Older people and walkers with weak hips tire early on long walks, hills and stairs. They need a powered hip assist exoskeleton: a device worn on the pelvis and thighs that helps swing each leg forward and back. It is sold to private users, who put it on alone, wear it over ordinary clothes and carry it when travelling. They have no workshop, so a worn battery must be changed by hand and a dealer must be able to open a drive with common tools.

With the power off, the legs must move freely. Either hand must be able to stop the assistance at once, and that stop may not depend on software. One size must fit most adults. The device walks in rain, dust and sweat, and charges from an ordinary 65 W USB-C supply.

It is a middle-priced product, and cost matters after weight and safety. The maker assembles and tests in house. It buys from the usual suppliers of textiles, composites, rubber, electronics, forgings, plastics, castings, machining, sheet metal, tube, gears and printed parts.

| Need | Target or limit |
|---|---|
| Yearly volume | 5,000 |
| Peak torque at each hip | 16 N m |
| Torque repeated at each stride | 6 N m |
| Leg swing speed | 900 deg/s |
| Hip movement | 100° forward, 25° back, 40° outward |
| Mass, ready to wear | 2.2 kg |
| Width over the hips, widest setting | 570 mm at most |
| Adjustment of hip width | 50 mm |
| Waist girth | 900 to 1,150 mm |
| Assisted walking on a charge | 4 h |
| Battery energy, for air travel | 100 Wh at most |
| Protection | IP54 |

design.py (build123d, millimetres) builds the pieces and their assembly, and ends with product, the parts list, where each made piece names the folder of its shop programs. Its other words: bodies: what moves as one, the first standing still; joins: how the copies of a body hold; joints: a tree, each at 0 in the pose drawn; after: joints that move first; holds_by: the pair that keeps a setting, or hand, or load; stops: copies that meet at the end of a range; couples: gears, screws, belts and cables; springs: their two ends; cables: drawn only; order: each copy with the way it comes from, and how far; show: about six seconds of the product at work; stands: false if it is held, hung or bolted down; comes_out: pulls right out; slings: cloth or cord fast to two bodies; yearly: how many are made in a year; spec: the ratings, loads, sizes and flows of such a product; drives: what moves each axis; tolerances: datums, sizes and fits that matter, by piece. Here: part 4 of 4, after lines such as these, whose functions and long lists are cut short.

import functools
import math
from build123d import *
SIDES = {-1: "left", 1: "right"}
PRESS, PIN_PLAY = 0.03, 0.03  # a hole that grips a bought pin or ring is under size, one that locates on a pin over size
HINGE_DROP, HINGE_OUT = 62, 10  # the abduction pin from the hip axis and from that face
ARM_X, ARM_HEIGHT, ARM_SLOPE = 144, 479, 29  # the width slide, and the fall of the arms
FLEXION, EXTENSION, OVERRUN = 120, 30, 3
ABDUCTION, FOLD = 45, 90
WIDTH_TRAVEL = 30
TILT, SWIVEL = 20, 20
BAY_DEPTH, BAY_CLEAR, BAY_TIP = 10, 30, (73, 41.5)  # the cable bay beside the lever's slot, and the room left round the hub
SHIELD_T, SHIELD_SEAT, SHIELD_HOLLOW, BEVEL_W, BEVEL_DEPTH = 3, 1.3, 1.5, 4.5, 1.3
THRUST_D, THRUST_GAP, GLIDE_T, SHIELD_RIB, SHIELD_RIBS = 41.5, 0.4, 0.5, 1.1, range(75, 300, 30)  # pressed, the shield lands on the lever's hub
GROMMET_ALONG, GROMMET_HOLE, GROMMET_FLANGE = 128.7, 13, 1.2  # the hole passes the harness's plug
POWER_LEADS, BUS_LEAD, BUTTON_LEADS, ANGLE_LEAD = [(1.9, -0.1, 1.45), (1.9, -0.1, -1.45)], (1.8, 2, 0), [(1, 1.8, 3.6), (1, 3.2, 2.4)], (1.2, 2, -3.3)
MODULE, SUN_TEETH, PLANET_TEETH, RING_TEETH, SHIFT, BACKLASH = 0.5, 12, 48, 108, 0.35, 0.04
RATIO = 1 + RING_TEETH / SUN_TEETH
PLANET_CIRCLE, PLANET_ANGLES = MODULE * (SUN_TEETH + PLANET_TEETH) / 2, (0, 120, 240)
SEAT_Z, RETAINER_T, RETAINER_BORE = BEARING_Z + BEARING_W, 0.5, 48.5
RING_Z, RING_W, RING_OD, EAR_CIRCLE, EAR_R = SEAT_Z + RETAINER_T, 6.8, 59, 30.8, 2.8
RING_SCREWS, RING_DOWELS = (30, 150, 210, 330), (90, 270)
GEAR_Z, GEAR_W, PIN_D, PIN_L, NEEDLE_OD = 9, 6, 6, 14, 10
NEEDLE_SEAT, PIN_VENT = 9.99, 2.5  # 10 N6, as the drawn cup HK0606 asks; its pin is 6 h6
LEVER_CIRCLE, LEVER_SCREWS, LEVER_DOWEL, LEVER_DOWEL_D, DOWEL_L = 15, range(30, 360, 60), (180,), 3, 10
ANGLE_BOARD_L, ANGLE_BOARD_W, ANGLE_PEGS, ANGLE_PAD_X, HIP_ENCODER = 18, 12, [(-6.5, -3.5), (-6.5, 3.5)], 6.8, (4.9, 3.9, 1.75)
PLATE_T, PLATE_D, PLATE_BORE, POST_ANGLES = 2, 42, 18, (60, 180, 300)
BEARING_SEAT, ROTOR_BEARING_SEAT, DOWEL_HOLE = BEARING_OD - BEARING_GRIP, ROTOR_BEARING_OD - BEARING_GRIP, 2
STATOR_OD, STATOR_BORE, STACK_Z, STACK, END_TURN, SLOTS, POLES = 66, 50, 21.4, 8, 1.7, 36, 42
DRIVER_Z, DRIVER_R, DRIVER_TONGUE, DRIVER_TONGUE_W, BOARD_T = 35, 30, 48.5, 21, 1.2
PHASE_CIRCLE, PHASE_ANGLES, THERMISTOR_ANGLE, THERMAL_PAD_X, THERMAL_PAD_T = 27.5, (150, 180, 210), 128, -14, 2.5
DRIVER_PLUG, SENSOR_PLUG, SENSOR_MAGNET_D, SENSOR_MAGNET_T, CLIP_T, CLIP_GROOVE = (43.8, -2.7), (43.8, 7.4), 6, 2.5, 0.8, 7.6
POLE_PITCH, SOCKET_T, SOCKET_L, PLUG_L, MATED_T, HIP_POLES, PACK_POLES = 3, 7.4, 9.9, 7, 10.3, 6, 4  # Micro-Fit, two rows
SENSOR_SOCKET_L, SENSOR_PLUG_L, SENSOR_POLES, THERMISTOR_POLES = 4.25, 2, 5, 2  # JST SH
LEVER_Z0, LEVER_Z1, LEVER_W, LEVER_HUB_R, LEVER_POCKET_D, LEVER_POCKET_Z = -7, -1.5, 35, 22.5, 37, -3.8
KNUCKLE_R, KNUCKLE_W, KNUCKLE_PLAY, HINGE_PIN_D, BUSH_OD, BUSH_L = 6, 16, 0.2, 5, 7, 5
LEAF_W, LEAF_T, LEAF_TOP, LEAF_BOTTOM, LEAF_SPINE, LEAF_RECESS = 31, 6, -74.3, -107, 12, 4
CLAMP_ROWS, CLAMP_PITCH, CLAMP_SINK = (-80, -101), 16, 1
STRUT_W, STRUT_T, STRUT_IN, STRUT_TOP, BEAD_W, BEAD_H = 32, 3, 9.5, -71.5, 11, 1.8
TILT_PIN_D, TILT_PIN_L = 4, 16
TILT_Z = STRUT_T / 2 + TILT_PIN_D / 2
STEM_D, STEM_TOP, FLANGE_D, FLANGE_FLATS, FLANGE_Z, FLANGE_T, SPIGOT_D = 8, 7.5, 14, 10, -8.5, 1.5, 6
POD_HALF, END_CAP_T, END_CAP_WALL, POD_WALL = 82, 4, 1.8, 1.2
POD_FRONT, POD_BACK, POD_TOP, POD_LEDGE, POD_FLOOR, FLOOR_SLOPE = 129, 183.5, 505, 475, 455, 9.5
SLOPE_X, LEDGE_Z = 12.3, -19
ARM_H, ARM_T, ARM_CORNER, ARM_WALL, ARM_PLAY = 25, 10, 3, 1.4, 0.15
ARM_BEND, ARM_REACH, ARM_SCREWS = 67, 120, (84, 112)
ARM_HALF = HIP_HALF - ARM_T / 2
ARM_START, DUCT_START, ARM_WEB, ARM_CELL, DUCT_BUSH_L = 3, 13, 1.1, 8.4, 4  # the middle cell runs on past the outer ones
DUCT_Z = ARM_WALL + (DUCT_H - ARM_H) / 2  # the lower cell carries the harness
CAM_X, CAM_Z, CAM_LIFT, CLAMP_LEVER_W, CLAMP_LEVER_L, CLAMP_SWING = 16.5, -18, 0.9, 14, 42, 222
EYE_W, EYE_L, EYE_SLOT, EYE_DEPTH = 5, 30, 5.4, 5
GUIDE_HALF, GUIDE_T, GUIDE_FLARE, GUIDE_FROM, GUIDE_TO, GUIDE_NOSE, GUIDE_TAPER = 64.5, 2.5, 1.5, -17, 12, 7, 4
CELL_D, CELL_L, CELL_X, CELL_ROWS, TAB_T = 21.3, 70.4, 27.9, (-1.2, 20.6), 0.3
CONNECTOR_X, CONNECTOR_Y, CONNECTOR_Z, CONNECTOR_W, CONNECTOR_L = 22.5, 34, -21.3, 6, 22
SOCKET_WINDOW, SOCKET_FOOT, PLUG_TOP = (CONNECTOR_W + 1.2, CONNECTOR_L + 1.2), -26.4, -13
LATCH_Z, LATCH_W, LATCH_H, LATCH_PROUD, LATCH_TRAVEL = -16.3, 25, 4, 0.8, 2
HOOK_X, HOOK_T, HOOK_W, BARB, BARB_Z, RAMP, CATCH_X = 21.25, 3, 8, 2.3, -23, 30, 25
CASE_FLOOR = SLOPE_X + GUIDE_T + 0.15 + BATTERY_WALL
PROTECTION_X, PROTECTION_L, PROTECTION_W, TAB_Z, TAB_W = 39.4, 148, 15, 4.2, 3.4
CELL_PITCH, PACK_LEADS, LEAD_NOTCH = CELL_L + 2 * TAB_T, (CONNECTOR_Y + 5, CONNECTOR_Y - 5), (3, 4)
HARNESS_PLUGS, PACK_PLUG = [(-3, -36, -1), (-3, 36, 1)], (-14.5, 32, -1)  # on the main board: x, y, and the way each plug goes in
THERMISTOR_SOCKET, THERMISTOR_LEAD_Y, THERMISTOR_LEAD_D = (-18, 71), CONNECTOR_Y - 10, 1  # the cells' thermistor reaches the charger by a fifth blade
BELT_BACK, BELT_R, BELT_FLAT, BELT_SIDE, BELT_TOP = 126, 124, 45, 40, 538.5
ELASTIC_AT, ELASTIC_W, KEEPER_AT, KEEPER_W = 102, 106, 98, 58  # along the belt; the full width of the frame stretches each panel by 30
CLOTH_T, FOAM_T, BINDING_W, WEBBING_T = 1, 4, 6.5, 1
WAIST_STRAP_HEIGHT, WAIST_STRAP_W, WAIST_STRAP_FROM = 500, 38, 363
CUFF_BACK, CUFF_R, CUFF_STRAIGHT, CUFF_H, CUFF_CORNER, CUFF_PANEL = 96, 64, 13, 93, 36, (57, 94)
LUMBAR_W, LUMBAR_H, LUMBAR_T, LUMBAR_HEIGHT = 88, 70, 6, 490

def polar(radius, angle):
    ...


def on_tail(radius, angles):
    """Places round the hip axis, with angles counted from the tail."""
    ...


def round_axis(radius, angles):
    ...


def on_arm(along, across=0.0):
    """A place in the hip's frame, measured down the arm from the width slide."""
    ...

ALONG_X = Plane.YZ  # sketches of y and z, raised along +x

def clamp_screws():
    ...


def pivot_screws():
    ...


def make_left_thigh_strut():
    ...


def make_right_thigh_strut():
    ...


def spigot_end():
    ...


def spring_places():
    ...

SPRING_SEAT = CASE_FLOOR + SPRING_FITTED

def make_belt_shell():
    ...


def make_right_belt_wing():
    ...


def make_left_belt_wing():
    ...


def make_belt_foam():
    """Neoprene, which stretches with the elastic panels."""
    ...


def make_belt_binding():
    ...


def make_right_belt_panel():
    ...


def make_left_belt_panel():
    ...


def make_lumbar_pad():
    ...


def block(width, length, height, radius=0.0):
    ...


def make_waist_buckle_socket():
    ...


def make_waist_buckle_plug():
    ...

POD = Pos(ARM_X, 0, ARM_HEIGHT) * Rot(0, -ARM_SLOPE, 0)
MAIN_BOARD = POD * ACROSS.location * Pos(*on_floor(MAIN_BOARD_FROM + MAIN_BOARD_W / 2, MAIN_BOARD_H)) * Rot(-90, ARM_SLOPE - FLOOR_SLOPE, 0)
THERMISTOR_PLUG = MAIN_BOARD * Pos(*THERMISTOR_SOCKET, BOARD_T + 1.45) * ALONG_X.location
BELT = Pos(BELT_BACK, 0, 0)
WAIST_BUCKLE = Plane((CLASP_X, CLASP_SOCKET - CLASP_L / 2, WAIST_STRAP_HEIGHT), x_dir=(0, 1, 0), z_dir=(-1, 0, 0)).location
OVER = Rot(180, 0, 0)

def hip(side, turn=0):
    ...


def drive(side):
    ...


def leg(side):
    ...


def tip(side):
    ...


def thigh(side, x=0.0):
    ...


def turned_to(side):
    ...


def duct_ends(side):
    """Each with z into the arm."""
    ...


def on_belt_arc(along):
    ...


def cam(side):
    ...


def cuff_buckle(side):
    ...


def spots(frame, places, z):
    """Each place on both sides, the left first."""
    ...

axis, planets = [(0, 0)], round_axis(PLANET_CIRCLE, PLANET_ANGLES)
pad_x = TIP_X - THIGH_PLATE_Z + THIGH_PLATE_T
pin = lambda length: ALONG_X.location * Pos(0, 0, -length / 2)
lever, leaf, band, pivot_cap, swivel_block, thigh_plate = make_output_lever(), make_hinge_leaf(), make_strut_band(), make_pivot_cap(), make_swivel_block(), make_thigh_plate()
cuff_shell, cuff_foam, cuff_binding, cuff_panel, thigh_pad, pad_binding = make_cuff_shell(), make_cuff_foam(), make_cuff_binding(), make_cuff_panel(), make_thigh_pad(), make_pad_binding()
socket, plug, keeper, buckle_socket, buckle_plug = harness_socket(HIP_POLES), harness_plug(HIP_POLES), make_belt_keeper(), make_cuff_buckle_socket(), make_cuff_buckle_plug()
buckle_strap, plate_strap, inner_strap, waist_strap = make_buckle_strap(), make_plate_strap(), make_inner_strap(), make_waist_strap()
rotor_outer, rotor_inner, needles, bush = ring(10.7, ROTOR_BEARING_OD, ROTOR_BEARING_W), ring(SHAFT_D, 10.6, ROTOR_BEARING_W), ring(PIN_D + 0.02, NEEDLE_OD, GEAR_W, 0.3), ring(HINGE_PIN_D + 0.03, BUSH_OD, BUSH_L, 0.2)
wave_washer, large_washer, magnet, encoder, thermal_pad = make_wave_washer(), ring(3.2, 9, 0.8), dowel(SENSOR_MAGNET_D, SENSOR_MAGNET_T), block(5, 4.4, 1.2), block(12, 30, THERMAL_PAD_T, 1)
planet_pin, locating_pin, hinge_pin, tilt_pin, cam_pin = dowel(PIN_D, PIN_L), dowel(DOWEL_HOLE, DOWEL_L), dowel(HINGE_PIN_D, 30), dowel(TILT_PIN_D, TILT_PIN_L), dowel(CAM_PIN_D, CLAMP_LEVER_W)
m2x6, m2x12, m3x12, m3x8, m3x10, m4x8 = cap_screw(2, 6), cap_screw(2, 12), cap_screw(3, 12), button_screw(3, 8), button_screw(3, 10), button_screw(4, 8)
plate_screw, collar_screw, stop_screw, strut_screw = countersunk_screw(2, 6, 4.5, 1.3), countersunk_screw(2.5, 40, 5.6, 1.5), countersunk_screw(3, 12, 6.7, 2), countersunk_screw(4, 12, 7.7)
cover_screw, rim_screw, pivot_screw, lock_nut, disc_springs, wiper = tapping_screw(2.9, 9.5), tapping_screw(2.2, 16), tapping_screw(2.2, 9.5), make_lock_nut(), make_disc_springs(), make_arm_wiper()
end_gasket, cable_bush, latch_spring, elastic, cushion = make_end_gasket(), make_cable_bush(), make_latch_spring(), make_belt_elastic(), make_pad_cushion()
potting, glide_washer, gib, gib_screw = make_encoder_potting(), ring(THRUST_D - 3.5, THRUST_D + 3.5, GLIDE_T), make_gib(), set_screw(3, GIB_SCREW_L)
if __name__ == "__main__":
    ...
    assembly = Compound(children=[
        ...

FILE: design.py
        *[at * glide_washer for at in spots(leg, axis, LEVER_Z0 - GLIDE_T)],  # Glide washer
        *[at * OVER * m3x12 for at in spots(leg, round_axis(LEVER_CIRCLE, LEVER_SCREWS), LEVER_POCKET_Z)],  # Lever screw, thread lock
        *[at * pin(30) * hinge_pin for at in spots(leg, [(0, -HINGE_DROP)], HINGE_OUT)],  # Hinge pin
        *[leg(side) * leaf for side in SIDES],  # Hinge leaf
        *[at * pin(BUSH_L) * bush for at in spots(leg, [(way * (KNUCKLE_W - BUSH_L) / 2, -HINGE_DROP) for way in (-1, 1)], HINGE_OUT)],  # Hinge bush
        hip(-1) * make_left_thigh_strut(),  # Left thigh strut-1
        hip(1) * make_right_thigh_strut(),  # Right thigh strut-1
        *[at * band for at in spots(leg, [(0, row) for row in CLAMP_ROWS], STRUT_IN + STRUT_T)],  # Strut band
        *[at * OVER * strut_screw for at in spots(leg, clamp_screws(), STRUT_IN - LEAF_T + CLAMP_SINK)],  # Strut screw, thread lock
        *[tip(side) * pivot_cap for side in SIDES],  # Pivot cap
        *[at * OVER * pivot_screw for at in spots(tip, pivot_screws(), -STRUT_T / 2)],  # Pivot screw
        *[at * pin(TILT_PIN_L) * tilt_pin for at in spots(tip, axis, TILT_Z)],  # Tilt pin
        *[tip(side) * swivel_block for side in SIDES],  # Swivel block
        *[at * wave_washer for at in spots(tip, axis, spigot_end())],  # Wave washer
        *[at * OVER * large_washer for at in spots(tip, axis, spigot_end())],  # Swivel washer
        *[at * OVER * m3x8 for at in spots(tip, axis, spigot_end() - 0.8)],  # Swivel screw, thread lock
        *[tip(side) * thigh_plate for side in SIDES],  # Thigh plate
        *[thigh(side, pad_x) * Rot(0, 0, 180) * thigh_pad for side in SIDES],  # Thigh pad
        *[thigh(side, pad_x) * Rot(0, 0, 180) * cushion for side in SIDES],  # Pad cushion
        *[thigh(side, pad_x) * Rot(0, 0, 180) * pad_binding for side in SIDES],  # Pad binding
        *[thigh(side, CUFF_BACK) * cuff_shell for side in SIDES],  # Cuff shell
        *[thigh(side, CUFF_BACK) * cuff_foam for side in SIDES],  # Cuff foam
        *[thigh(side, CUFF_BACK) * cuff_binding for side in SIDES],  # Cuff binding
        *[thigh(side, CUFF_BACK) * turned_to(way) * cuff_panel for side in SIDES for way in SIDES],  # Cuff panel
        *[thigh(side) * turned_to(side) * buckle_strap for side in SIDES],  # Buckle strap
        *[thigh(side) * turned_to(side) * plate_strap for side in SIDES],  # Plate strap
        *[thigh(side) * turned_to(-side) * inner_strap for side in SIDES],  # Inner strap
        *[cuff_buckle(side) * buckle_socket for side in SIDES],  # Cuff buckle socket
        *[cuff_buckle(side) * buckle_plug for side in SIDES],  # Cuff buckle plug
        BELT * make_belt_shell(),  # Belt shell-1
        *[on_belt_arc(side * ELASTIC_AT) * elastic for side in SIDES],  # Belt elastic
        BELT * make_left_belt_wing(),  # Left belt wing-1
        BELT * make_right_belt_wing(),  # Right belt wing-1
        BELT * make_belt_foam(),  # Belt foam-1
        BELT * make_belt_binding(),  # Belt binding-1
        BELT * make_left_belt_panel(),  # Left belt panel-1
        BELT * make_right_belt_panel(),  # Right belt panel-1
        *[on_belt_arc(side * KEEPER_AT) * keeper for side in SIDES],  # Belt keeper
        Pos(BELT_BACK - CLOTH_T - FOAM_T - LUMBAR_T, 0, LUMBAR_HEIGHT) * ALONG_X.location * make_lumbar_pad(),  # Lumbar pad-1
        Pos(BELT_BACK, 0, ARM_HEIGHT + 1) * ALONG_X.location * block(LUMBAR_W, 38, POD_FRONT - BELT_BACK, 3),  # Pod fastener-1
        *[Pos(0, 0, WAIST_STRAP_HEIGHT) * turned_to(side) * waist_strap for side in SIDES],  # Waist strap
        WAIST_BUCKLE * make_waist_buckle_socket(),  # Waist buckle socket-1
        WAIST_BUCKLE * make_waist_buckle_plug(),  # Waist buckle plug-1
    ])


# The product
SILVER, GRAPHITE, BLACK, CLOTH = "#c3c5c8 paint", "#2f3032 paint", "#1c1c1d plastic", "#29292b fabric"
ANODISED = "#2a2b2d anodised"
MADE = {
    ("PC-ABS", SILVER): ["Left hip cover", "Right hip cover", "Left end cap", "Right end cap"],
    ("PC-ABS V0", SILVER): ["Battery case", "Battery cover"],
    ("PC-ABS", BLACK): ["Left heat shield", "Right heat shield"],
    ("PA6", BLACK): ["Left belt mount", "Right belt mount"],
    ("PA6-GF30", BLACK): ["Thigh plate", "Pivot cap", "Battery guide", "Battery dock", "Clamp collar"],
    ("acetal (POM)", BLACK): ["Collar bezel", "Channel liner"],
    ("acetal (POM)", "#b4b6b9 plastic"): ["Battery latch"],
    ("aluminium A380", GRAPHITE): ["Left hip housing", "Right hip housing", "Strut band"],
    ("aluminium A380", "aluminium"): ["Motor cap"],
    ("aluminium 6063-T6", ANODISED): ["Pod chassis"],
    ("aluminium 6061-T6", ANODISED): ["Frame arm", "Output lever", "Clamp lever", "Swivel block"],
    ("aluminium 7075-T6", ANODISED): ["Hinge leaf"],
    ("aluminium 7075-T6", "aluminium"): ["Planet carrier", "Rotor hub"],
    ("aluminium 6061-T6", "aluminium"): ["Left thigh strut", "Right thigh strut"],  # cut and pressed in the T4 temper, then aged to T6
    ("aluminium 5052-H32", "aluminium"): ["Carrier plate", "Gib"],
    ("case-hardening steel 16MnCr5", "steel"): ["Sun gear", "Planet gear"],
    ("sintered steel", "steel"): ["Ring gear"],
    ("stainless steel 304", "stainless steel"): ["Bearing retainer", "Latch spring"],
    ("copper", "copper"): ["Cell tab"],
    ("FR4", "green plastic"): ["Main board", "Driver board", "Angle board", "Protection board"],
    ("foam", "black rubber"): ["Hip gasket", "End gasket", "Contact seal"],  # closed-cell EPDM
    ("rubber EPDM", "black rubber"): ["Arm wiper"],
    ("rubber NBR", "black rubber"): ["Lip seal"],
    ("silicone", "black rubber"): ["Grommet", "Cable bush"],
    ("fabric", "#38383a fabric"): ["Belt shell", "Left belt wing", "Right belt wing"],
    ("fabric", CLOTH): ["Left belt panel", "Right belt panel", "Cuff shell", "Cuff panel"],
    ("foam", "#1e1e1f fabric"): ["Belt foam", "Cuff foam", "Thigh pad", "Pad cushion", "Lumbar pad"],
}
STANDARD = {
    "ISO4762 M2x6": ["Cap screw", "Board screw"], "ISO4762 M2x12": ["Ring screw"], "ISO4762 M3x12": ["Lever screw"],
    "ISO7380 M3x8": ["Shield screw", "Swivel screw"], "ISO7380 M3x10": ["Mount screw"], "ISO7380 M4x8": ["Arm screw"],
    "ISO10642 M2x6": ["Carrier screw"], "ISO10642 M2.5x40": ["Collar screw"], "ISO10642 M3x12": ["Stop screw"], "ISO4026 M3x4": ["Gib screw"],
    "TAPPING 2.9x9.5": ["Cover screw"], "TAPPING 2.2x16": ["Cover rim screw"], "TAPPING 2.2x9.5": ["Pivot screw"],
    "ISO2338 2x10": ["Ring dowel", "Cap dowel"], "ISO2338 3x10": ["Lever dowel"], "ISO2338 4x14": ["Cam pin"], "ISO2338 4x16": ["Tilt pin"], "ISO10511 M4": ["Clamp nut"],
}
MOTOR = "frameless outer-rotor torque motor 72 x 8, 36 slots, 42 poles, 14.4 V, 0.65 N m, 1.7 N m peak"
OUTPUT_BEARING, ROTOR_BEARING = "thin section bearing 40 x 52 x 7, four-point, 3.4 kN", "BEARING 688"
CONTACTS = "brass contacts in nylon"
CUFF_BUCKLE, WAIST_CLASP = "magnetic buckle 25 mm, acetal, black", "side-release buckle 38 mm, acetal, black"
BOUGHT = [  # pieces, what is ordered, material, finish, grams
    (["Motor stator"], MOTOR, "electrical steel and copper", "copper", 80),
    (["Motor rotor"], MOTOR, "steel and neodymium", "steel", 46),
    (["Output bearing outer ring"], OUTPUT_BEARING, "bearing steel", "ground steel", 17),
    (["Output bearing inner ring"], OUTPUT_BEARING, "bearing steel", "ground steel", 15),
    (["Rotor bearing outer ring"], ROTOR_BEARING, "bearing steel", "ground steel", 2.5),
    (["Rotor bearing inner ring"], ROTOR_BEARING, "bearing steel", "ground steel", 1.4),
    (["Needle bearing"], "drawn cup needle bearing HK0606, 6 x 10 x 6", "bearing steel", "bright steel", 1.5),
    (["Planet pin"], "hardened and ground pin 6 h6 x 14, steel", "hardened steel, 60 HRC", "ground steel", 3.1),
    (["Hinge pin"], "hardened dowel pin 5 h6 x 30, steel", "hardened steel, 60 HRC", "blackened steel", 4.6),
    (["Hinge bush"], "wrapped composite bush 5 x 7 x 5", "mild steel strip with sintered bronze and PTFE lining", "tin-plated steel", 0.71),
    (["Circlip"], "shaft circlip DIN 471 8 x 0.8, groove 7.6 x 0.9", "spring steel", "blackened steel", 0.24),
    (["Wave washer"], "light wave spring washer 6.4 x 12 x 0.25, free height 1.6, 25 N at 0.7", "stainless spring steel", "stainless steel", 0.16),
    (["Swivel washer"], "large washer ISO7093 M3, 9 x 0.8, zinc steel", "mild steel", "zinc steel", 0.35),
    (["Strut screw"], "countersunk screw DIN 965 M4 x 12, cross recess, black", "steel", "blackened steel", 1.25),
    (["Eye bolt"], "eye bolt DIN 444 M4 x 30", "stainless steel", "stainless steel", 3.9),
    (["Clamp spring"], "stack of three disc springs DIN 2093 A 8 x 4.2 x 0.4 in series, free height 1.8, 210 N at 1.35", "stainless spring steel", "stainless steel", 0.35),
    (["Encoder magnet", "Hip magnet"], "MAGNET 6x2.5", "neodymium, magnetised across", "nickel", 0.5),
    (["Rotor encoder"], "magnetic encoder chip AS5047D, 14 bit, 3.3 V", "epoxy", BLACK, 0.06),
    (["Hip encoder"], "magnetic encoder chip AS5600, 12 bit, absolute, 3.3 V", "epoxy", BLACK, 0.08),
    (["Encoder potting"], "potting resin, soft polyurethane, non-slump", "polyurethane", "black rubber", 0.6),
    (["Glide washer"], "self-adhesive glide washer 38 x 45 x 0.5, PA66", "nylon", BLACK, 0.26),
    (["Thermal pad"], "self-adhesive thermal pad 2.5 mm, 3 W/mK", "silicone", "grey rubber", 2.5),
    (["Driver socket"], "Micro-Fit Plus header, 6 poles, upright, 12.5 A", CONTACTS, BLACK, 1.2),
    (["Pod socket"], "Micro-Fit Plus header, 6 poles, right angle, 12.5 A", CONTACTS, BLACK, 1.2),
    (["Driver plug", "Pod plug"], "Micro-Fit Plus keyed plug, 6 poles, 12.5 A", CONTACTS, BLACK, 1.2),
    (["Pack socket"], "Micro-Fit Plus header, 4 poles, right angle, 12.5 A", CONTACTS, BLACK, 0.9),
    (["Pack plug"], "Micro-Fit Plus keyed plug, 4 poles, 12.5 A", CONTACTS, BLACK, 0.9),
    (["Sensor socket"], "JST SH header, 5 poles, upright, 1 A", CONTACTS, "white plastic", 0.1),
    (["Sensor plug"], "JST SH keyed plug, 5 poles, 1 A", CONTACTS, "white plastic", 0.1),
    (["Thermistor socket"], "JST SH header, 2 poles, right angle, 1 A", CONTACTS, "white plastic", 0.06),
    (["Thermistor plug"], "JST SH keyed plug, 2 poles, 1 A", CONTACTS, "white plastic", 0.04),
    (["Middle arm plug"], "closed-cell EPDM foam cord 8 x 9, 8 long", "foam", "black rubber", 0.08),
    (["Upper arm plug"], "closed-cell EPDM foam cord 8 x 6.5, 8 long", "foam", "black rubber", 0.06),
    (["Power and stop button"], "sealed push button IP67, 24 V 50 mA", "nylon", BLACK, 0.5),
    (["Charging socket"], "sealed USB-C socket, 20 V 5 A", "stainless steel", "stainless steel", 0.9),
    (["Light pipe"], "light pipe 1.6 x 4", "PC", "clear", 0.01),
    (["Vent membrane"], "self-adhesive acoustic vent mesh 18 x 4.4, IP54", "PET", BLACK, 0.02),
    (["Battery socket"], "blade battery connector, male, 5 poles, 15 A a blade", CONTACTS, BLACK, 2),
    (["Battery plug"], "blade battery connector, female, 5 poles, 15 A a blade", CONTACTS, BLACK, 2.2),
    (["Cell"], "lithium-ion cell 21700, 3.6 V 5000 mAh, 25 A", "steel", "#3f7f5a plastic", 69),
    (["Cuff buckle socket"], CUFF_BUCKLE, "pom", BLACK, 9),
    (["Cuff buckle plug"], CUFF_BUCKLE, "pom", BLACK, 5),
    (["Waist buckle socket"], WAIST_CLASP, "pom", BLACK, 6.4),
    (["Waist buckle plug"], WAIST_CLASP, "pom", BLACK, 5.6),
    (["Plate strap"], "polyester webbing 25 mm", "fabric", CLOTH, 1.2),
    (["Buckle strap"], "polyester webbing 25 mm", "fabric", CLOTH, 3),
    (["Inner strap"], "hook-and-loop strap 25 mm", "fabric", CLOTH, 3),
    (["Waist strap"], "polyester webbing 38 mm", "fabric", CLOTH, 8.2),
    (["Belt elastic"], "woven elastic 100 mm, 100 % stretch, 30 N at 35 %", "fabric", CLOTH, 5.2),
    (["Belt keeper"], "nylon tape 58 mm", "fabric", CLOTH, 2.5),
    (["Belt binding"], "fold-over elastic binding 22 mm, 100 % stretch", "fabric", CLOTH, 9.8),
    (["Cuff binding"], "nylon binding tape 22 mm", "fabric", CLOTH, 3),
    (["Pad binding"], "nylon binding tape 22 mm", "fabric", CLOTH, 2.2),
    (["Pod fastener"], "mushroom-head fastener 38 mm, 0.3 MPa in shear, one half self-adhesive", "fabric", CLOTH, 2.5),
]

# These shake with every step, and get medium thread lock; the collar screws pass PC-ABS, which it would crack, and are bought with a patch
LOCKED = dict.fromkeys(["Arm screw", "Ring screw", "Carrier screw", "Cap screw", "Board screw", "Lever screw", "Strut screw", "Swivel screw", "Gib screw"], "thread lock") | {"Collar screw": "nylon patch"}
PER_SIDE = {
    "Collar screw": 2, "Cable bush": 2, "Arm screw": 2, "Cover screw": 3, "Cover rim screw": 3, "Gib screw": 4, "Shield screw": 4, "Mount screw": 2, "Ring dowel": 2, "Ring screw": 4, "Planet pin": 3, "Planet gear": 3,
    "Needle bearing": 3, "Carrier screw": 3, "Rotor bearing outer ring": 2, "Rotor bearing inner ring": 2, "Cap dowel": 2, "Cap screw": 4, "Board screw": 3,
    "Lever screw": 6, "Hinge bush": 2, "Strut band": 2, "Strut screw": 4, "Pivot screw": 2, "Cuff panel": 2,
}


def full_name(name):
    return f"{name}, {LOCKED[name]}" if name in LOCKED else name


def piece_list():
    pieces = {name: {"folder": name.lower().replace(" ", "_"), "material": material, "finish": finish} for (material, finish), names in MADE.items() for name in names}
    pieces |= {name: {"bought": order, "finish": "blackened steel"} for order, names in STANDARD.items() for name in names}
    pieces |= {name: {"bought": order, "material": material, "finish": finish, "grams": grams} for names, order, material, finish, grams in BOUGHT for name in names}
    pieces["Strut screw"]["threads"] = [{"male": True, "d": 4, "pitch": 0.7, "from": [0, 0, -1.85], "to": [0, 0, -12]}]
    pieces["Eye bolt"]["threads"] = [{"male": True, "d": 4, "pitch": 0.7, "from": [0, 0, 14 - EYE_L], "to": [0, 0, -EYE_L]}]
    pieces["Circlip"]["flexible"] = pieces["Wave washer"]["flexible"] = pieces["Clamp spring"]["flexible"] = True
    return {full_name(name): piece for name, piece in pieces.items()}


def copies(side, *names):
    """The copies of these pieces on one side; a name in small letters is a handed piece."""
    found = []
    for name in names:
        count = PER_SIDE.get(name, 1)
        found += [f"{SIDES[side].title()} {name}-1"] if name.islower() else [f"{full_name(name)}-{k + 1 + count * (side > 0)}" for k in range(count)]
    return found


def point(frame, *local):
    return [round(v, 3) for v in (frame * Pos(*local)).position]


def way(frame, *local):
    return [round(v, 5) for v in ((frame * Pos(*local)).position - frame.position).normalized()]


def put(names, direction, travel=30):
    return {"put": names, "from": direction, "travel": travel}


def laid(names, how="threaded"):
    return [{"put": [name], "in_place": how} for name in names]


def group(name, steps, direction, travel, **more):
    return [{"group": name, "steps": steps}, put([f"@{name}"], direction, travel) | more]


POD_BACKWARD, POD_UP, BOARD_UP = way(POD, 1, 0, 0), way(POD, 0, 0, 1), way(MAIN_BOARD, 0, 0, 1)
CELLS, TABS = [f"Cell-{k + 1}" for k in range(4)], [f"Cell tab-{k + 1}" for k in range(8)]
LATCH_SPRINGS, ROW_ORDER = ["Latch spring-1", "Latch spring-2"], (0, 1, 3, 2)  # the upper row of cells lies the other way round
CUFF = ["Cuff shell", "Cuff foam", "Cuff binding", "Cuff panel", "Buckle strap", "Inner strap"]


def side_bodies(side):
    of, name = functools.partial(copies, side), SIDES[side]
    return {
        f"{name} clamp": of("Clamp lever", "Cam pin"),
        f"{name} arm": of(
            "Frame arm", "Cable bush", "Middle arm plug", "Upper arm plug", "Arm screw", "hip housing", "hip cover", "Hip gasket", "Cover screw", "Cover rim screw", "heat shield", "Shield screw", "belt mount", "Mount screw", "Grommet", "Power and stop button",
            "Lip seal", "Output bearing outer ring", "Bearing retainer", "Ring gear", "Ring dowel", "Ring screw", "Motor stator", "Rotor bearing outer ring", "Motor cap", "Cap dowel", "Cap screw",
            "Thermal pad", "Driver board", "Rotor encoder", "Board screw", "Driver socket", "Driver plug", "Sensor socket", "Sensor plug", "Angle board", "Hip encoder", "Encoder potting",
        ),
        f"{name} lever": of("Output lever", "Glide washer", "Lever screw", "Lever dowel", "Hip magnet", "Hinge pin", "Output bearing inner ring", "Planet carrier", "Planet pin", "Carrier plate", "Carrier screw"),
        f"{name} rotor": of("Rotor hub", "Motor rotor", "Sun gear", "Rotor bearing inner ring", "Circlip", "Encoder magnet"),
        **{f"{name} planet {k + 1}": list(pair) for k, pair in enumerate(zip(of("Planet gear"), of("Needle bearing")))},
        f"{name} strut": of("Hinge leaf", "Hinge bush", "thigh strut", "Strut band", "Strut screw", "Pivot cap", "Pivot screw", "Tilt pin"),
        f"{name} swivel block": of("Swivel block", "Wave washer", "Swivel washer", "Swivel screw"),
        f"{name} cuff": of("Thigh plate", "Thigh pad", "Pad cushion", "Pad binding", "Plate strap", "Cuff buckle socket", "Cuff buckle plug", *CUFF),
    }


def side_joins(side):
    kinds = {
        "press": [
            ("Output bearing outer ring", "hip housing"), ("Output bearing inner ring", "Planet carrier"), ("Lip seal", "hip housing"), ("Grommet", "hip housing"),
            ("Planet pin", "Planet carrier"), ("Needle bearing", "Planet gear"), ("Sun gear", "Rotor hub"), ("Rotor bearing outer ring", "Motor cap"),
            ("Driver plug", "Driver socket"), ("Sensor plug", "Sensor socket"), ("Pod plug", "Pod socket"), ("Hinge pin", "Output lever"), ("Hinge bush", "Hinge leaf"), ("Cam pin", "Clamp lever"),
            *((name, "Frame arm") for name in ("Middle arm plug", "Upper arm plug", "Cable bush")),
        ],
        # Retaining compound in the drive; the thermal pad and the gaskets are self-adhesive on one face
        "glue": [
            ("Ring dowel", "hip housing"), ("Cap dowel", "hip housing"), ("Motor stator", "Motor cap"), ("Motor rotor", "Rotor hub"), ("Rotor bearing inner ring", "Rotor hub"), ("Encoder magnet", "Rotor hub"),
            ("Power and stop button", "hip housing"), ("Thermal pad", "Motor cap"), ("Hip gasket", "hip housing"), ("Thigh pad", "Thigh plate"), ("Arm wiper", "end cap"), ("End gasket", "end cap"),
            ("Lever dowel", "Planet carrier"), ("Hip magnet", "Planet carrier"), ("Angle board", "heat shield"), ("Encoder potting", "heat shield"), ("Glide washer", "Output lever"), ("Pad cushion", "Thigh pad"),
        ],
        "solder": [("Rotor encoder", "Driver board"), ("Driver socket", "Driver board"), ("Sensor socket", "Driver board"), ("Hip encoder", "Angle board")],
        "sew": [
            ("Pad binding", "Thigh pad"), *((name, "Cuff shell") for name in CUFF[1:]), ("Plate strap", "Cuff buckle socket"), ("Plate strap", "Thigh plate"),
            ("Belt elastic", "belt wing"), *((name, "belt wing") for name in ("belt mount", "belt panel", "Waist strap")),
        ],
        # The cuffs go round thighs of 400 to 560, the belt round waists of 800 to 1280; they stand buckled at one length
        "tie": [("Buckle strap", "Cuff buckle plug"), ("Inner strap", "Thigh plate")],  # wound round a ladder lock's bar, and round the plate's
    }
    joins = [[a, b, kind] for kind, pairs in kinds.items() for first, second in pairs for a, b in zip(copies(side, first), copies(side, second) * 3)]
    return joins + [[*copies(side, name), other, "sew"] for name, other in (("Belt elastic", "Belt shell-1"), ("Belt keeper", "Belt binding-1"), ("belt wing", "Belt binding-1"))]


def side_joints(side):
    of, name = functools.partial(copies, side), SIDES[side]
    hinge = lambda joint, on, moves, at, axis, **more: {"name": f"{name} {joint}", "type": "hinge", "on": on and f"{name} {on}" or "frame", "moves": f"{name} {moves}", "at": at, "axis": axis, **more}
    centre, across = point(hip(side), 0, 0, 0), [0, 1, 0]
    return [
        hinge("clamp", "", "clamp", point(cam(side), 0, 0, 0), across, range=[0, CLAMP_SWING], holds_by=of("Clamp lever", "Clamp collar")),
        {"name": f"{name} width", "type": "slide", "on": "frame", "moves": f"{name} arm", "at": point(POD, 0, side * POD_HALF, 0), "axis": [0, side, 0], "range": [0, WIDTH_TRAVEL], "after": {f"{name} clamp": 90}, "holds_by": of("Clamp collar", "Frame arm")},
        hinge("hip", "arm", "lever", centre, across, range=[-EXTENSION, FLEXION]),
        hinge("rotor", "arm", "rotor", centre, across),
        *(hinge(f"planet {k + 1}", "lever", f"planet {k + 1}", point(leg(side), *at, GEAR_Z), across) for k, at in enumerate(round_axis(PLANET_CIRCLE, PLANET_ANGLES))),
        # The wearer's thigh holds the next two hinges. Nothing locks the first: the other hip is turned ahead only so that the struts fold past each other
        hinge("abduction", "lever", "strut", point(leg(side), 0, -HINGE_DROP, HINGE_OUT), [side, 0, 0], range=[-FOLD, ABDUCTION], after={f"{SIDES[-side]} hip": 90}, holds_by="load"),
        hinge("tilt", "strut", "swivel block", point(tip(side), 0, 0, TILT_Z), across, range=[-TILT, TILT], holds_by="load"),
        hinge("swivel", "swivel block", "cuff", point(tip(side), 0, 0, FLANGE_Z), [1, 0, 0], range=[-SWIVEL, SWIVEL], holds_by=of("Wave washer", "Thigh plate")),
    ]


def side_stops(side):
    ends = [("width", (0, WIDTH_TRAVEL), "Frame arm", "Stop screw"), ("abduction", (-FOLD, ABDUCTION), "Hinge leaf", "Output lever"), ("tilt", (-TILT, TILT), "Swivel block", "thigh strut"), ("swivel", (-SWIVEL, SWIVEL), "Thigh plate", "Swivel block"), ("clamp", (0,), "Clamp lever", "Clamp collar")]
    return [{"joint": f"{SIDES[side]} {joint}", "at": at, "between": copies(side, a, b)} for joint, both, a, b in ends for at in both]


def side_couples(side):
    name, planets = SIDES[side], copies(side, "Planet gear")
    couple = lambda joint, ratio, pair: {"follows": f"{name} {joint}", "drive": f"{name} hip", "ratio": ratio, "between": pair, "planet": True}
    return [couple("rotor", RATIO, copies(side, "Sun gear") + planets[:1]), *(couple(f"planet {k + 1}", -RING_TEETH / PLANET_TEETH, [planet, *copies(side, "Ring gear")]) for k, planet in enumerate(planets))]


def hip_steps(side):
    """The open hip, which is run and tested on its own. Teeth, needle cups, the planets' faces and the seal's lip get lithium grease on a PAO base, NLGI 2, as they go in."""
    of, name, out, back = functools.partial(copies, side), SIDES[side], [0, side, 0], [0, -side, 0]
    each = lambda direction, *names: [put(of(name), direction, 60) for name in names]
    planets = [step for k, pair in enumerate(zip(of("Planet gear"), of("Needle bearing"))) for step in group(f"{name} planet {k + 1}", [{"put": [pair[0]]}, put([pair[1]], out)], out, 40)]
    bearings = [put(list(pair), back) for pair in zip(of("Rotor bearing outer ring"), of("Rotor bearing inner ring"))]
    rotor = group(f"{name} rotor", [{"put": of("Rotor hub")}, *each(back, "Sun gear"), *each(out, "Motor rotor", "Encoder magnet")], back, 40)
    return [
        {"put": of("hip housing")}, *each(out, "Lip seal"), put(of("Output bearing outer ring", "Output bearing inner ring"), out), *each(back, "Power and stop button"),
        *each(out, "Ring dowel", "Cap dowel", "Bearing retainer", "Ring gear", "Ring screw", "Planet carrier", "Planet pin"), *planets, *each(out, "Carrier plate", "Carrier screw"),
        *each(back, "Hip magnet", "Lever dowel", "Output lever", "Lever screw", "Glide washer"),
        *group(f"{name} motor", [{"put": of("Motor cap")}, *bearings, *each(back, "Motor stator"), *rotor, *each(out, "Circlip")], out, 40), *each(out, "Cap screw", "Thermal pad"),
        *group(f"{name} driver", [{"put": of("Driver board")}, *each(back, "Rotor encoder", "Driver socket", "Sensor socket")], out, 40), *each(out, "Board screw"),
    ]


def arm_steps(side):
    """Each arm is wired and tested on the bench: the harness's crimped ends are drawn through the bare duct and clicked into their housing, and the inner
    bush is laid round the leads. Once the arm is in, their slack is drawn to the hip's end and the outer bush goes on. The hip is then screwed on, the plugs
    are passed through its floor and plugged in from the open tail, and the grommet is laid round their leads."""
    of, name, out, back, tail = functools.partial(copies, side), SIDES[side], [0, side, 0], [0, -side, 0], way(drive(side), 1, 0, 0)
    each = lambda direction, *names: [put(of(name), direction, 60) for name in names]
    bushes = [put([bush], way(end, 0, 0, -1), 20) for bush, end in zip(of("Cable bush"), duct_ends(side))]
    plugged = [[-side * (PLUG_L + 1) * v for v in (0, 1, 0)], [12 * v for v in tail], [0, 40 * side, 0]]
    board = group(f"{name} angle sensor", [{"put": of("Angle board")}, *each(out, "Hip encoder")], out, 20)
    return [
        *group(f"{name} arm tube", [{"put": of("Frame arm")}, *each(back, "Middle arm plug", "Upper arm plug"), bushes[0]], out, 120), bushes[1], *group(f"{name} hip unit", hip_steps(side), out, 60), *each(back, "Arm screw"),
        *({"put": of(plug), "path": plugged} for plug in ("Driver plug", "Sensor plug")), {"put": of("Grommet"), "path": [[0, 5 * side, 0], [16 * v for v in tail], [0, 40 * side, 0]]},
        *each(out, "Hip gasket", "hip cover"), *each(back, "Cover screw", "Cover rim screw"),
        *group(f"{name} shield", [{"put": of("heat shield")}, *board, *laid(of("Encoder potting"), "poured")], back, 60), *each(back, "Shield screw"),
    ]


def leg_steps(side):
    of, out, back, front, rear = functools.partial(copies, side), [0, side, 0], [0, -side, 0], [-1, 0, 0], [1, 0, 0]
    each = lambda direction, *names: [put(of(name), direction, 40) for name in names]
    return [
        {"put": of("Hinge leaf")}, *(put([bush], way(leg(side), end, 0, 0)) for bush, end in zip(of("Hinge bush"), (-1, 1))), *each(out, "thigh strut", "Strut band"), *each(back, "Strut screw"),
        *each(rear, "Swivel block"), *each(back, "Tilt pin"), *each(front, "Pivot cap"), *each(rear, "Pivot screw", "Thigh plate", "Wave washer", "Swivel washer", "Swivel screw"),
        *laid(of("Plate strap")), *group(f"{SIDES[side]} pad", [{"put": of("Thigh pad")}, *laid(of("Pad binding"), "wound"), *each(rear, "Pad cushion")], rear, 40),
        put(of("Cuff buckle socket", "Cuff buckle plug"), out),
        *group(f"{SIDES[side]} cuff", [{"put": of("Cuff shell")}, *each(front, "Cuff foam"), *laid(of("Cuff binding"), "wound"), *each(rear, "Cuff panel")], rear, 100),
        *laid(of("Buckle strap", "Inner strap")),
    ]


def battery_steps():
    """Each cell is welded to its two tabs outside the case; the board joins them."""
    cells = [step for k, c in enumerate(ROW_ORDER) for step in group(f"cell {k + 1}", [{"put": [CELLS[c]]}, put([TABS[2 * k]], [0, -1, 0]), put([TABS[2 * k + 1]], [0, 1, 0])], POD_BACKWARD, 30)]
    return [
        {"put": ["Battery case-1"]}, put(LATCH_SPRINGS, POD_BACKWARD), put(["Battery latch-1"], POD_BACKWARD), put(["Battery plug-1"], [-v for v in POD_UP]),
        *cells, put(["Protection board-1"], POD_BACKWARD), put(["Battery cover-1"], POD_BACKWARD),
    ]


def assembly_order():
    """The main board stands out of each end of the chassis in turn to take that side's plugs. Each arm's harness comes through bezel, collar and cap, which
    its plug passes, and is led up through the channel's slot. The gibs are set until the arms slide with a light drag. The belt is screwed on from inside."""
    plugs = [put([name], [0, -end, 0], 10) for name, (_, _, end) in zip(("Pod plug-1", "Pod plug-2", "Pack plug-1"), (*HARNESS_PLUGS, PACK_PLUG))]
    board = [{"put": ["Main board-1"]}, put(["Charging socket-1", "Pod socket-1", "Pod socket-2", "Pack socket-1", "Thermistor socket-1"], BOARD_UP), *plugs, put(["Thermistor plug-1"], way(MAIN_BOARD, 1, 0, 0), 3.2)]
    steps = [{"put": ["Pod chassis-1"]}, put(["Channel liner-1"], [0, 1, 0], 160), *(put(copies(side, "Gib"), [0, side, 0], 40) for side in SIDES)]
    steps += [put(["Battery dock-1"], [0, 1, 0], 95), put(["Battery socket-1"], POD_UP), put(["Contact seal-1"], POD_UP)]
    steps += group("main board", board, [0, 1, 0], 170)
    for side, fitting in zip(SIDES, ("Vent membrane-1", "Light pipe-1")):
        of, out, forward = functools.partial(copies, side), [0, side, 0], way(POD, -1, 0, 0)
        steps += group(f"{SIDES[side]} end cap", [{"put": of("end cap")}, put([fitting], [0, -side, 0]), put(of("End gasket"), [0, -side, 0]), put(of("Arm wiper"), out)], out, 20)
        steps += [put(of("Clamp collar"), out), put(of("Collar bezel"), out), put(of("Collar screw"), out, 50), put(of("Eye bolt"), POD_BACKWARD, 40), put(of("Clamp lever"), POD_BACKWARD), put(of("Cam pin"), out)]
        steps += [put(of("Clamp spring"), forward, 15), put(of("Clamp nut"), forward, 15), *arm_steps(side), put(of("Gib screw"), POD_BACKWARD)]
        steps += [*group(f"{SIDES[side]} leg", leg_steps(side), [0, 0, -1], 30), put(of("Hinge pin"), way(leg(side), 1, 0, 0), 40)]
    steps += [put(["Battery guide-1"], POD_UP, 45), put(["Stop screw-1", "Stop screw-2"], POD_BACKWARD)]
    pressed = {"Battery latch-1": [-LATCH_TRAVEL * v for v in POD_BACKWARD]}
    # It is the battery that slides onto the frame, and the belt is sewn to its mounts on the bench
    steps = [*battery_steps(), *group("frame", steps, [-v for v in POD_UP], 60, aside=pressed), put(["Pod fastener-1"], [-1, 0, 0])]
    both = lambda *names: [copy for name in names for side in SIDES for copy in copies(side, name)]
    steps += [put(copies(side, "belt mount"), [0, -side, 0], 60) for side in SIDES]
    steps += laid(["Belt shell-1"], "wound") + laid(both("Belt elastic")) + laid([*both("belt wing"), "Belt foam-1", "Belt binding-1", *both("belt panel")], "wound") + laid(both("Belt keeper", "Waist strap"))
    steps += [put(copies(side, "Mount screw"), [0, -side, 0], 60) for side in SIDES]
    return steps + [put(["Lumbar pad-1"], [-1, 0, 0]), put(["Waist buckle socket-1", "Waist buckle plug-1"], [-1, 0, 0])]


def on_hip(side, along, across, z):
    x, y = on_arm(along, across)
    return point(hip(side), x, -side * y, z)


def service_loop(side, start, end):
    """From the grommet round the hip's tail and up to the driver's plug, in the drive's frame; it lets the plug be drawn out and held."""
    (x0, y0), (x1, y1) = start, end
    turn = -side
    middle = (y0 + y1) / 2
    course = [
        ((x0 + 5.5, y0 - 2.5 * turn, 9), (1, -0.5 * turn, 0.05)), ((x0 + 13, middle - 6.5 * turn, 9.5), (1, 0, 0.05)), ((x0 + 19.5, middle, 10.5), (0, turn, 0.1)),
        ((x0 + 13, middle + 6.5 * turn, 11.5), (-1, 0, 0.05)), ((x1 + 6, y1 + 2.5 * turn, 12), (-1, -0.5 * turn, 0.05)), ((x1, y1, DRIVER_Z - SOCKET_L - PLUG_L), (0, 0, 1)),
    ]
    return [[f"{SIDES[side]} arm", point(drive(side), *at), way(drive(side), *heading)] for at, heading in course]


def in_drive(side, along, across):
    """A place on the arm's line, in the drive's frame."""
    return tuple(Plane(drive(side)).to_local_coords(Vector(*on_hip(side, along, across, 0))))[:2]


def harness(side):
    """Plus, minus, and the CAN pair with the button's line in one jacket: from the main board in a rolling loop, down the arm's lower cell and through the grommet to the driver's plug."""
    arm, out, (x, y, _) = f"{SIDES[side]} arm", [0, side, 0], HARNESS_PLUGS[side > 0]
    forward, grommet, half, entry = way(POD, -1, 0, 0), GROMMET_ALONG, POLE_PITCH / 2, DUCT_START - 1.5
    cables = []
    for (d, along, offset), colour, (column, row) in zip((*POWER_LEADS, BUS_LEAD), ("red", "black", "yellow"), ((1, 1), (0, 1), (0, -1))):
        across, start, bend = DUCT_Z + offset, point(MAIN_BOARD, x + side * column * POLE_PITCH, y, BOARD_T + SOCKET_T / 2 + row * half), ARM_BEND - along
        rise, turn, low = ARM_T / 2 + along, ARM_HALF - ARM_BEND, Plane(POD).to_local_coords(Vector(*start)).Z
        cables.append({"d": d, "finish": f"{colour} rubber", "through": [
            ["frame", start, [0, -side, 0]],
            [arm, point(POD, -along, side * (entry - (across - low) / 2), (across + low) / 2), POD_UP],
            [arm, point(POD, -along, side * entry, across), out],
            [arm, point(POD, -along, side * turn, across), out],
            [arm, point(POD, bend * math.sqrt(0.5) - ARM_BEND, side * (turn + bend * math.sqrt(0.5)), across), way(POD, -1, side, 0)],
            [arm, point(POD, -ARM_BEND, side * (turn + bend), across), forward],
            [arm, on_hip(side, grommet + along - rise + 0.4, across, -rise), forward],
            [arm, on_hip(side, grommet + along, across, -0.3), out],
            [arm, on_hip(side, grommet + along, across, 3), out],
            *service_loop(side, in_drive(side, grommet + along, across), (DRIVER_PLUG[0] + row * half, DRIVER_PLUG[1] + column * POLE_PITCH)),
        ]})
    return cables


def hip_leads(side):
    """The three sleeved phases and the winding's thermistor up through the motor cap; the button's pair and the hip encoder's lead through the grommet to their plug."""
    arm, out, forward, down, tail = f"{SIDES[side]} arm", [0, side, 0], way(POD, -1, 0, 0), [-v for v in POD_UP], way(drive(side), 1, 0, 0)
    motor = [(2.2, "white", angle) for angle in PHASE_ANGLES] + [(1.2, "blue", THERMISTOR_ANGLE)]
    cables = [(d, colour, [[arm, point(drive(side), *polar(PHASE_CIRCLE, angle), z), out] for z in (STACK_Z + STACK, DRIVER_Z)]) for d, colour, angle in motor]
    holes, starts, floor = [(GROMMET_ALONG + along, DUCT_Z + across) for _, along, across in (*BUTTON_LEADS, ANGLE_LEAD)], [], -BAY_DEPTH - SHIELD_HOLLOW + 0.7
    for (hole, across), z in zip(holes, (-6.4, -7.6)):
        course = [(103, 23.8, z, down), (110, 16, z, forward), (hole - 4.5, 16, z, forward), (hole, 11, z, down), (hole, across + 5, z, down)]
        starts.append([[arm, on_hip(side, *at), heading] for *at, heading in course])
    x, y = in_drive(side, *holes[-1])
    starts.append([[arm, point(drive(side), *at), tail] for at in ((ANGLE_PAD_X, 0, floor + 1.1), (ANGLE_PAD_X + 3, 0, floor + 1.1), (ANGLE_PAD_X + 10, 0, floor), (x - 8, y, floor))])
    for (d, *_), colour, start, hole, pole in zip((*BUTTON_LEADS, ANGLE_LEAD), ("blue", "white", "grey"), starts, holes, (2, 1, -1)):
        plug = [[arm, point(drive(side), SENSOR_PLUG[0] + pole, SENSOR_PLUG[1], level), out] for level in (DRIVER_Z - SOCKET_L - PLUG_L + 3, DRIVER_Z - SENSOR_SOCKET_L - SENSOR_PLUG_L)]
        cables.append((d, colour, [*start, *([arm, on_hip(side, *hole, level), out] for level in (-1.4, 3)), *plug]))
    return [{"d": d, "finish": f"{colour} rubber", "through": through} for d, colour, through in cables]


def battery_leads():
    """In the pack, from its connector round the lower cell to the board's pads; in the pod, doubled, in a loop long enough to plug the board outside."""
    cables, (x, y, _), edge = [], PACK_PLUG, sum(CELL_ROWS) / 2 - PROTECTION_W / 2
    for colour, end, lead in zip(("red", "black"), (1, -1), PACK_LEADS):
        pack = [(CONNECTOR_X + CONNECTOR_W / 2, CONNECTOR_Z + 6.6, (1, 0, 0)), (CELL_X + 8.7, CELL_ROWS[0] - 8.2, (1, 0, 1.1)), (PROTECTION_X + 0.4, CELL_ROWS[0], (0, 0, 1)), (PROTECTION_X - 1, edge + LEAD_NOTCH[1] + 0.5, (0, 0, 1))]
        cables.append([colour, [["battery", point(POD, px, lead, pz), way(POD, *heading)] for px, pz, heading in pack]])
        for row in (-1, 1):
            lane, high = 2 * end + row, BOARD_T + 5
            out = CONNECTOR_X - 0.5 - 0.85 * lane, SOCKET_FOOT + 1.1
            course = [
                (POD, (out[0], CONNECTOR_Y + SOCKET_WINDOW[1] / 2, out[1]), (0, 1, 0)), (POD, (out[0], 58, out[1]), (0, 1, 0)),
                (MAIN_BOARD, (9, 68 - lane, high), (-1, 0, 0)), (MAIN_BOARD, (x + 10, 68 - lane, high), (-1, 0, 0)), (MAIN_BOARD, (x + lane, 58, high), (0, -1, 0)),
                (MAIN_BOARD, (x + lane, 46, high), (0, -1, 0)), (MAIN_BOARD, (x + POLE_PITCH / 2 * end, y, BOARD_T + SOCKET_T / 2 + POLE_PITCH / 2 * row), (0, -1, 0)),
            ]
            cables.append([colour, [["frame", point(frame, *at), way(frame, *heading)] for frame, at, heading in course]])
    return [{"d": 1.9, "finish": f"{colour} rubber", "through": through} for colour, through in cables]


def thermistor_leads():
    """In the pack, from its blade round the lower cell to the board; in the pod, with its return, beside the pack's leads to the main board."""
    edge, y, low = sum(CELL_ROWS) / 2 - PROTECTION_W / 2, THERMISTOR_SOCKET[1], SOCKET_FOOT - 3
    pack = [(CONNECTOR_X + CONNECTOR_W / 2, CONNECTOR_Z + 6.6, (1, 0, 0)), (CELL_X + 8.5, CELL_ROWS[0] - 8, (1, 0, 1.1)), (PROTECTION_X - 0.2, CELL_ROWS[0], (0, 0, 1)), (PROTECTION_X - 0.6, edge + 1.5, (0, 0, 1))]
    pod = [
        (POD, (CONNECTOR_X, CONNECTOR_Y + 8, SOCKET_FOOT), (0, 0, -1)), (POD, (CONNECTOR_X, CONNECTOR_Y + 11, low), (0, 1, 0)), (POD, (CONNECTOR_X, 62, low), (0, 1, 0)),
        (MAIN_BOARD, (9, y + 2, BOARD_T + 5), (-1, 0, 0)), (MAIN_BOARD, (0, y + 2, BOARD_T + 4.5), (-1, 0, -0.1)), (THERMISTOR_PLUG, (0, 0, SENSOR_SOCKET_L + SENSOR_PLUG_L), (0, 0, -1)),
    ]
    courses = [["battery", point(POD, px, THERMISTOR_LEAD_Y, pz), way(POD, *heading)] for px, pz, heading in pack], [["frame", point(frame, *at), way(frame, *heading)] for frame, at, heading in pod]
    return [{"d": THERMISTOR_LEAD_D, "finish": "blue rubber", "through": through} for through in courses]


def held_holes(places, d, z, size="H7"):
    return {"general": "ISO 2768-mK", "features": [{"at": [x, y, z], "d": d, "size": size, "position": 0.04} for x, y in places]}


def stride(left, right):
    return {"move": {"left hip": left, "right hip": right, "left tilt": left / 8, "right tilt": right / 8}, "seconds": 0.8}


product = {
    "name": "Powered hip exoskeleton",
    "yearly": 5000,
    "pieces": piece_list(),
    "bodies": {
        "frame": ["Pod chassis-1"],
        "battery": ["Battery case-1", "Battery cover-1", "Battery plug-1", "Protection board-1", *LATCH_SPRINGS, *CELLS, *TABS],
        "latch": ["Battery latch-1"],
        **side_bodies(-1),
        **side_bodies(1),
    },
    "joins": [
        *side_joins(-1), *side_joins(1),
        *([name, "Main board-1", "solder"] for name in ("Pod socket-1", "Pod socket-2", "Pack socket-1", "Thermistor socket-1", "Charging socket-1")),
        ["Pack plug-1", "Pack socket-1", "press"], ["Thermistor plug-1", "Thermistor socket-1", "press"],
        ["Charging socket-1", "Right end cap-1", "press"], ["Light pipe-1", "Right end cap-1", "press"], ["Vent membrane-1", "Left end cap-1", "glue"],
        # The dock is sealed to the ledge round both windows, and the socket potted in the dock
        ["Battery dock-1", "Pod chassis-1", "glue"], ["Battery socket-1", "Battery dock-1", "glue"], ["Contact seal-1", "Battery dock-1", "glue"],
        # The battery's halves are welded by ultrasound, its tabs by laser
        ["Battery cover-1", "Battery case-1", "weld"], ["Battery plug-1", "Battery case-1", "glue"], *([cell, "Battery case-1", "glue"] for cell in CELLS),
        *([tab, CELLS[ROW_ORDER[k // 2]], "weld"] for k, tab in enumerate(TABS)), *([tab, "Protection board-1", "solder"] for tab in TABS),
        ["Pod fastener-1", "Pod chassis-1", "glue"], *([name, "Belt shell-1", "sew"] for name in ("Pod fastener-1", "Belt foam-1", "Belt binding-1")), ["Lumbar pad-1", "Belt foam-1", "glue"],
        ["Waist strap-1", "Waist buckle socket-1", "tie"], ["Waist strap-2", "Waist buckle plug-1", "tie"],
    ],
    "joints": [
        *side_joints(-1), *side_joints(1),
        {"name": "battery", "type": "slide", "on": "frame", "moves": "battery", "at": point(POD, SLOPE_X, 0, 0), "axis": POD_UP, "range": [0, GUIDE_TO - LEDGE_Z], "comes_out": True, "after": {"latch": LATCH_TRAVEL}, "holds_by": ["Battery latch-1", "Pod chassis-1"]},
        {"name": "latch", "type": "slide", "on": "battery", "moves": "latch", "at": point(POD, HOOK_X, 0, LATCH_Z), "axis": way(POD, -1, 0, 0), "range": [0, LATCH_TRAVEL]},
    ],
    "stops": [
        *side_stops(-1), *side_stops(1), {"joint": "battery", "at": 0, "between": ["Battery case-1", "Battery guide-1"]},
        *({"joint": "latch", "at": at, "between": ["Battery latch-1", stop]} for at, stop in ((0, "Battery cover-1"), (LATCH_TRAVEL, "Battery case-1"))),
    ],
    "couples": side_couples(-1) + side_couples(1),
    "drives": [{"joint": f"{name} hip", "by": copies(side, "Motor stator", "Motor rotor"), "rated": 6, "peak": 16, "speed": 900, "brake": False} for side, name in SIDES.items()],
    "slings": [[*copies(side, "belt wing"), "frame", f"{name} arm"] for side, name in SIDES.items()],
    "springs": [{"copy": name, "from": ["battery", point(POD, CASE_FLOOR, *at)], "to": ["latch", point(POD, SPRING_SEAT, *at)]} for name, at in zip(LATCH_SPRINGS, spring_places())],
    # Pack rail: four 21700 cells in series, 14.4 V 5 Ah, through the protection board (25 A fuse, thermistor, balancing, cut-off switches) and the
    #   blade connector to the main board, 20 A for moments, on 16 AWG wire, doubled at the plug. The USB-C socket charges it from 20 V at 3.25 A,
    #   between 0 and 45 C at the cells: a second thermistor among them reaches the charger by the fifth blade and the thermistor plug.
    # Drive rail: 14.4 V behind the main board's soft-starting switch, down each arm, 10 A at most a side, on 16 AWG wire and 12.5 A plugs.
    #   Above 19 V, when a full pack takes no braking current, each driver board lets its motor coast.
    # Logic rails: 3.3 V, 0.3 A, from a step-down converter on the main board and on each driver board; 12 V for the gates, from a regulator there.
    # Motors: each on its driver board's three-phase bridge, 25 A peak, by three leads through the motor cap; the winding's thermistor, on a fourth,
    #   turns the torque down on a long climb. Peak torque and top speed don't come together. There are no brakes or fans.
    # Encoders: each rotor's sits on its driver board, on SPI. Each hip's sits on the angle board and gives the absolute angle as a pulse width,
    #   by a three-core lead to the sensor plug. The inertial sensor sits on the main board.
    # Power and stop: both hips' buttons lie on one line, by the sensor plugs and the harnesses. Held for 1.5 s, either switches on. A touch takes both
    #   bridges' enable low, and after 64 ms the main board's latch opens the drive rail and stays open, with no software. Off, the pack gives 0.15 mA;
    #   only the USB-C socket's own voltage wakes the logic for charging.
    "cables": [*harness(-1), *harness(1), *hip_leads(-1), *hip_leads(1), *battery_leads(), *thermistor_leads()],
    "order": assembly_order(),
    "show": [
        stride(35, -20), stride(-20, 35), stride(35, -20), stride(-20, 35), stride(90, -10), stride(-10, 90),
        {"move": {"left hip": 0, "right hip": 0, "left tilt": 0, "right tilt": 0, "left abduction": 25, "right abduction": 25, "left swivel": 10, "right swivel": -10}, "seconds": 0.8},
        {"move": {"left abduction": 0, "right abduction": 0, "left swivel": 0, "right swivel": 0}, "seconds": 0.6},
    ],
    "tolerances": {
        "Planet carrier": held_holes(round_axis(PLANET_CIRCLE, PLANET_ANGLES), PIN_D - PRESS, SEAT_Z - 3),
        "Planet gear": held_holes([(0, 0)], NEEDLE_SEAT, GEAR_W / 2, "JS6"),
        "Carrier plate": held_holes(round_axis(PLANET_CIRCLE, PLANET_ANGLES), PIN_D + PIN_PLAY, PLATE_T / 2),
        "Ring gear": held_holes(round_axis(EAR_CIRCLE, RING_DOWELS), 2 + PIN_PLAY, RING_W / 2, "H9"),
        **{f"{name.title()} hip housing": held_holes([(x, -side * y) for x, y in on_tail(EAR_CIRCLE, RING_DOWELS)], DOWEL_HOLE, SEAT_Z - 3) for side, name in SIDES.items()},
    },
    "stands": False,
    "spec": {"grams": 2200, "volts": 14.4, "ip": 54, "loads": [{"joint": f"{name} hip", "newton_metres": 16} for name in SIDES.values()]},
}
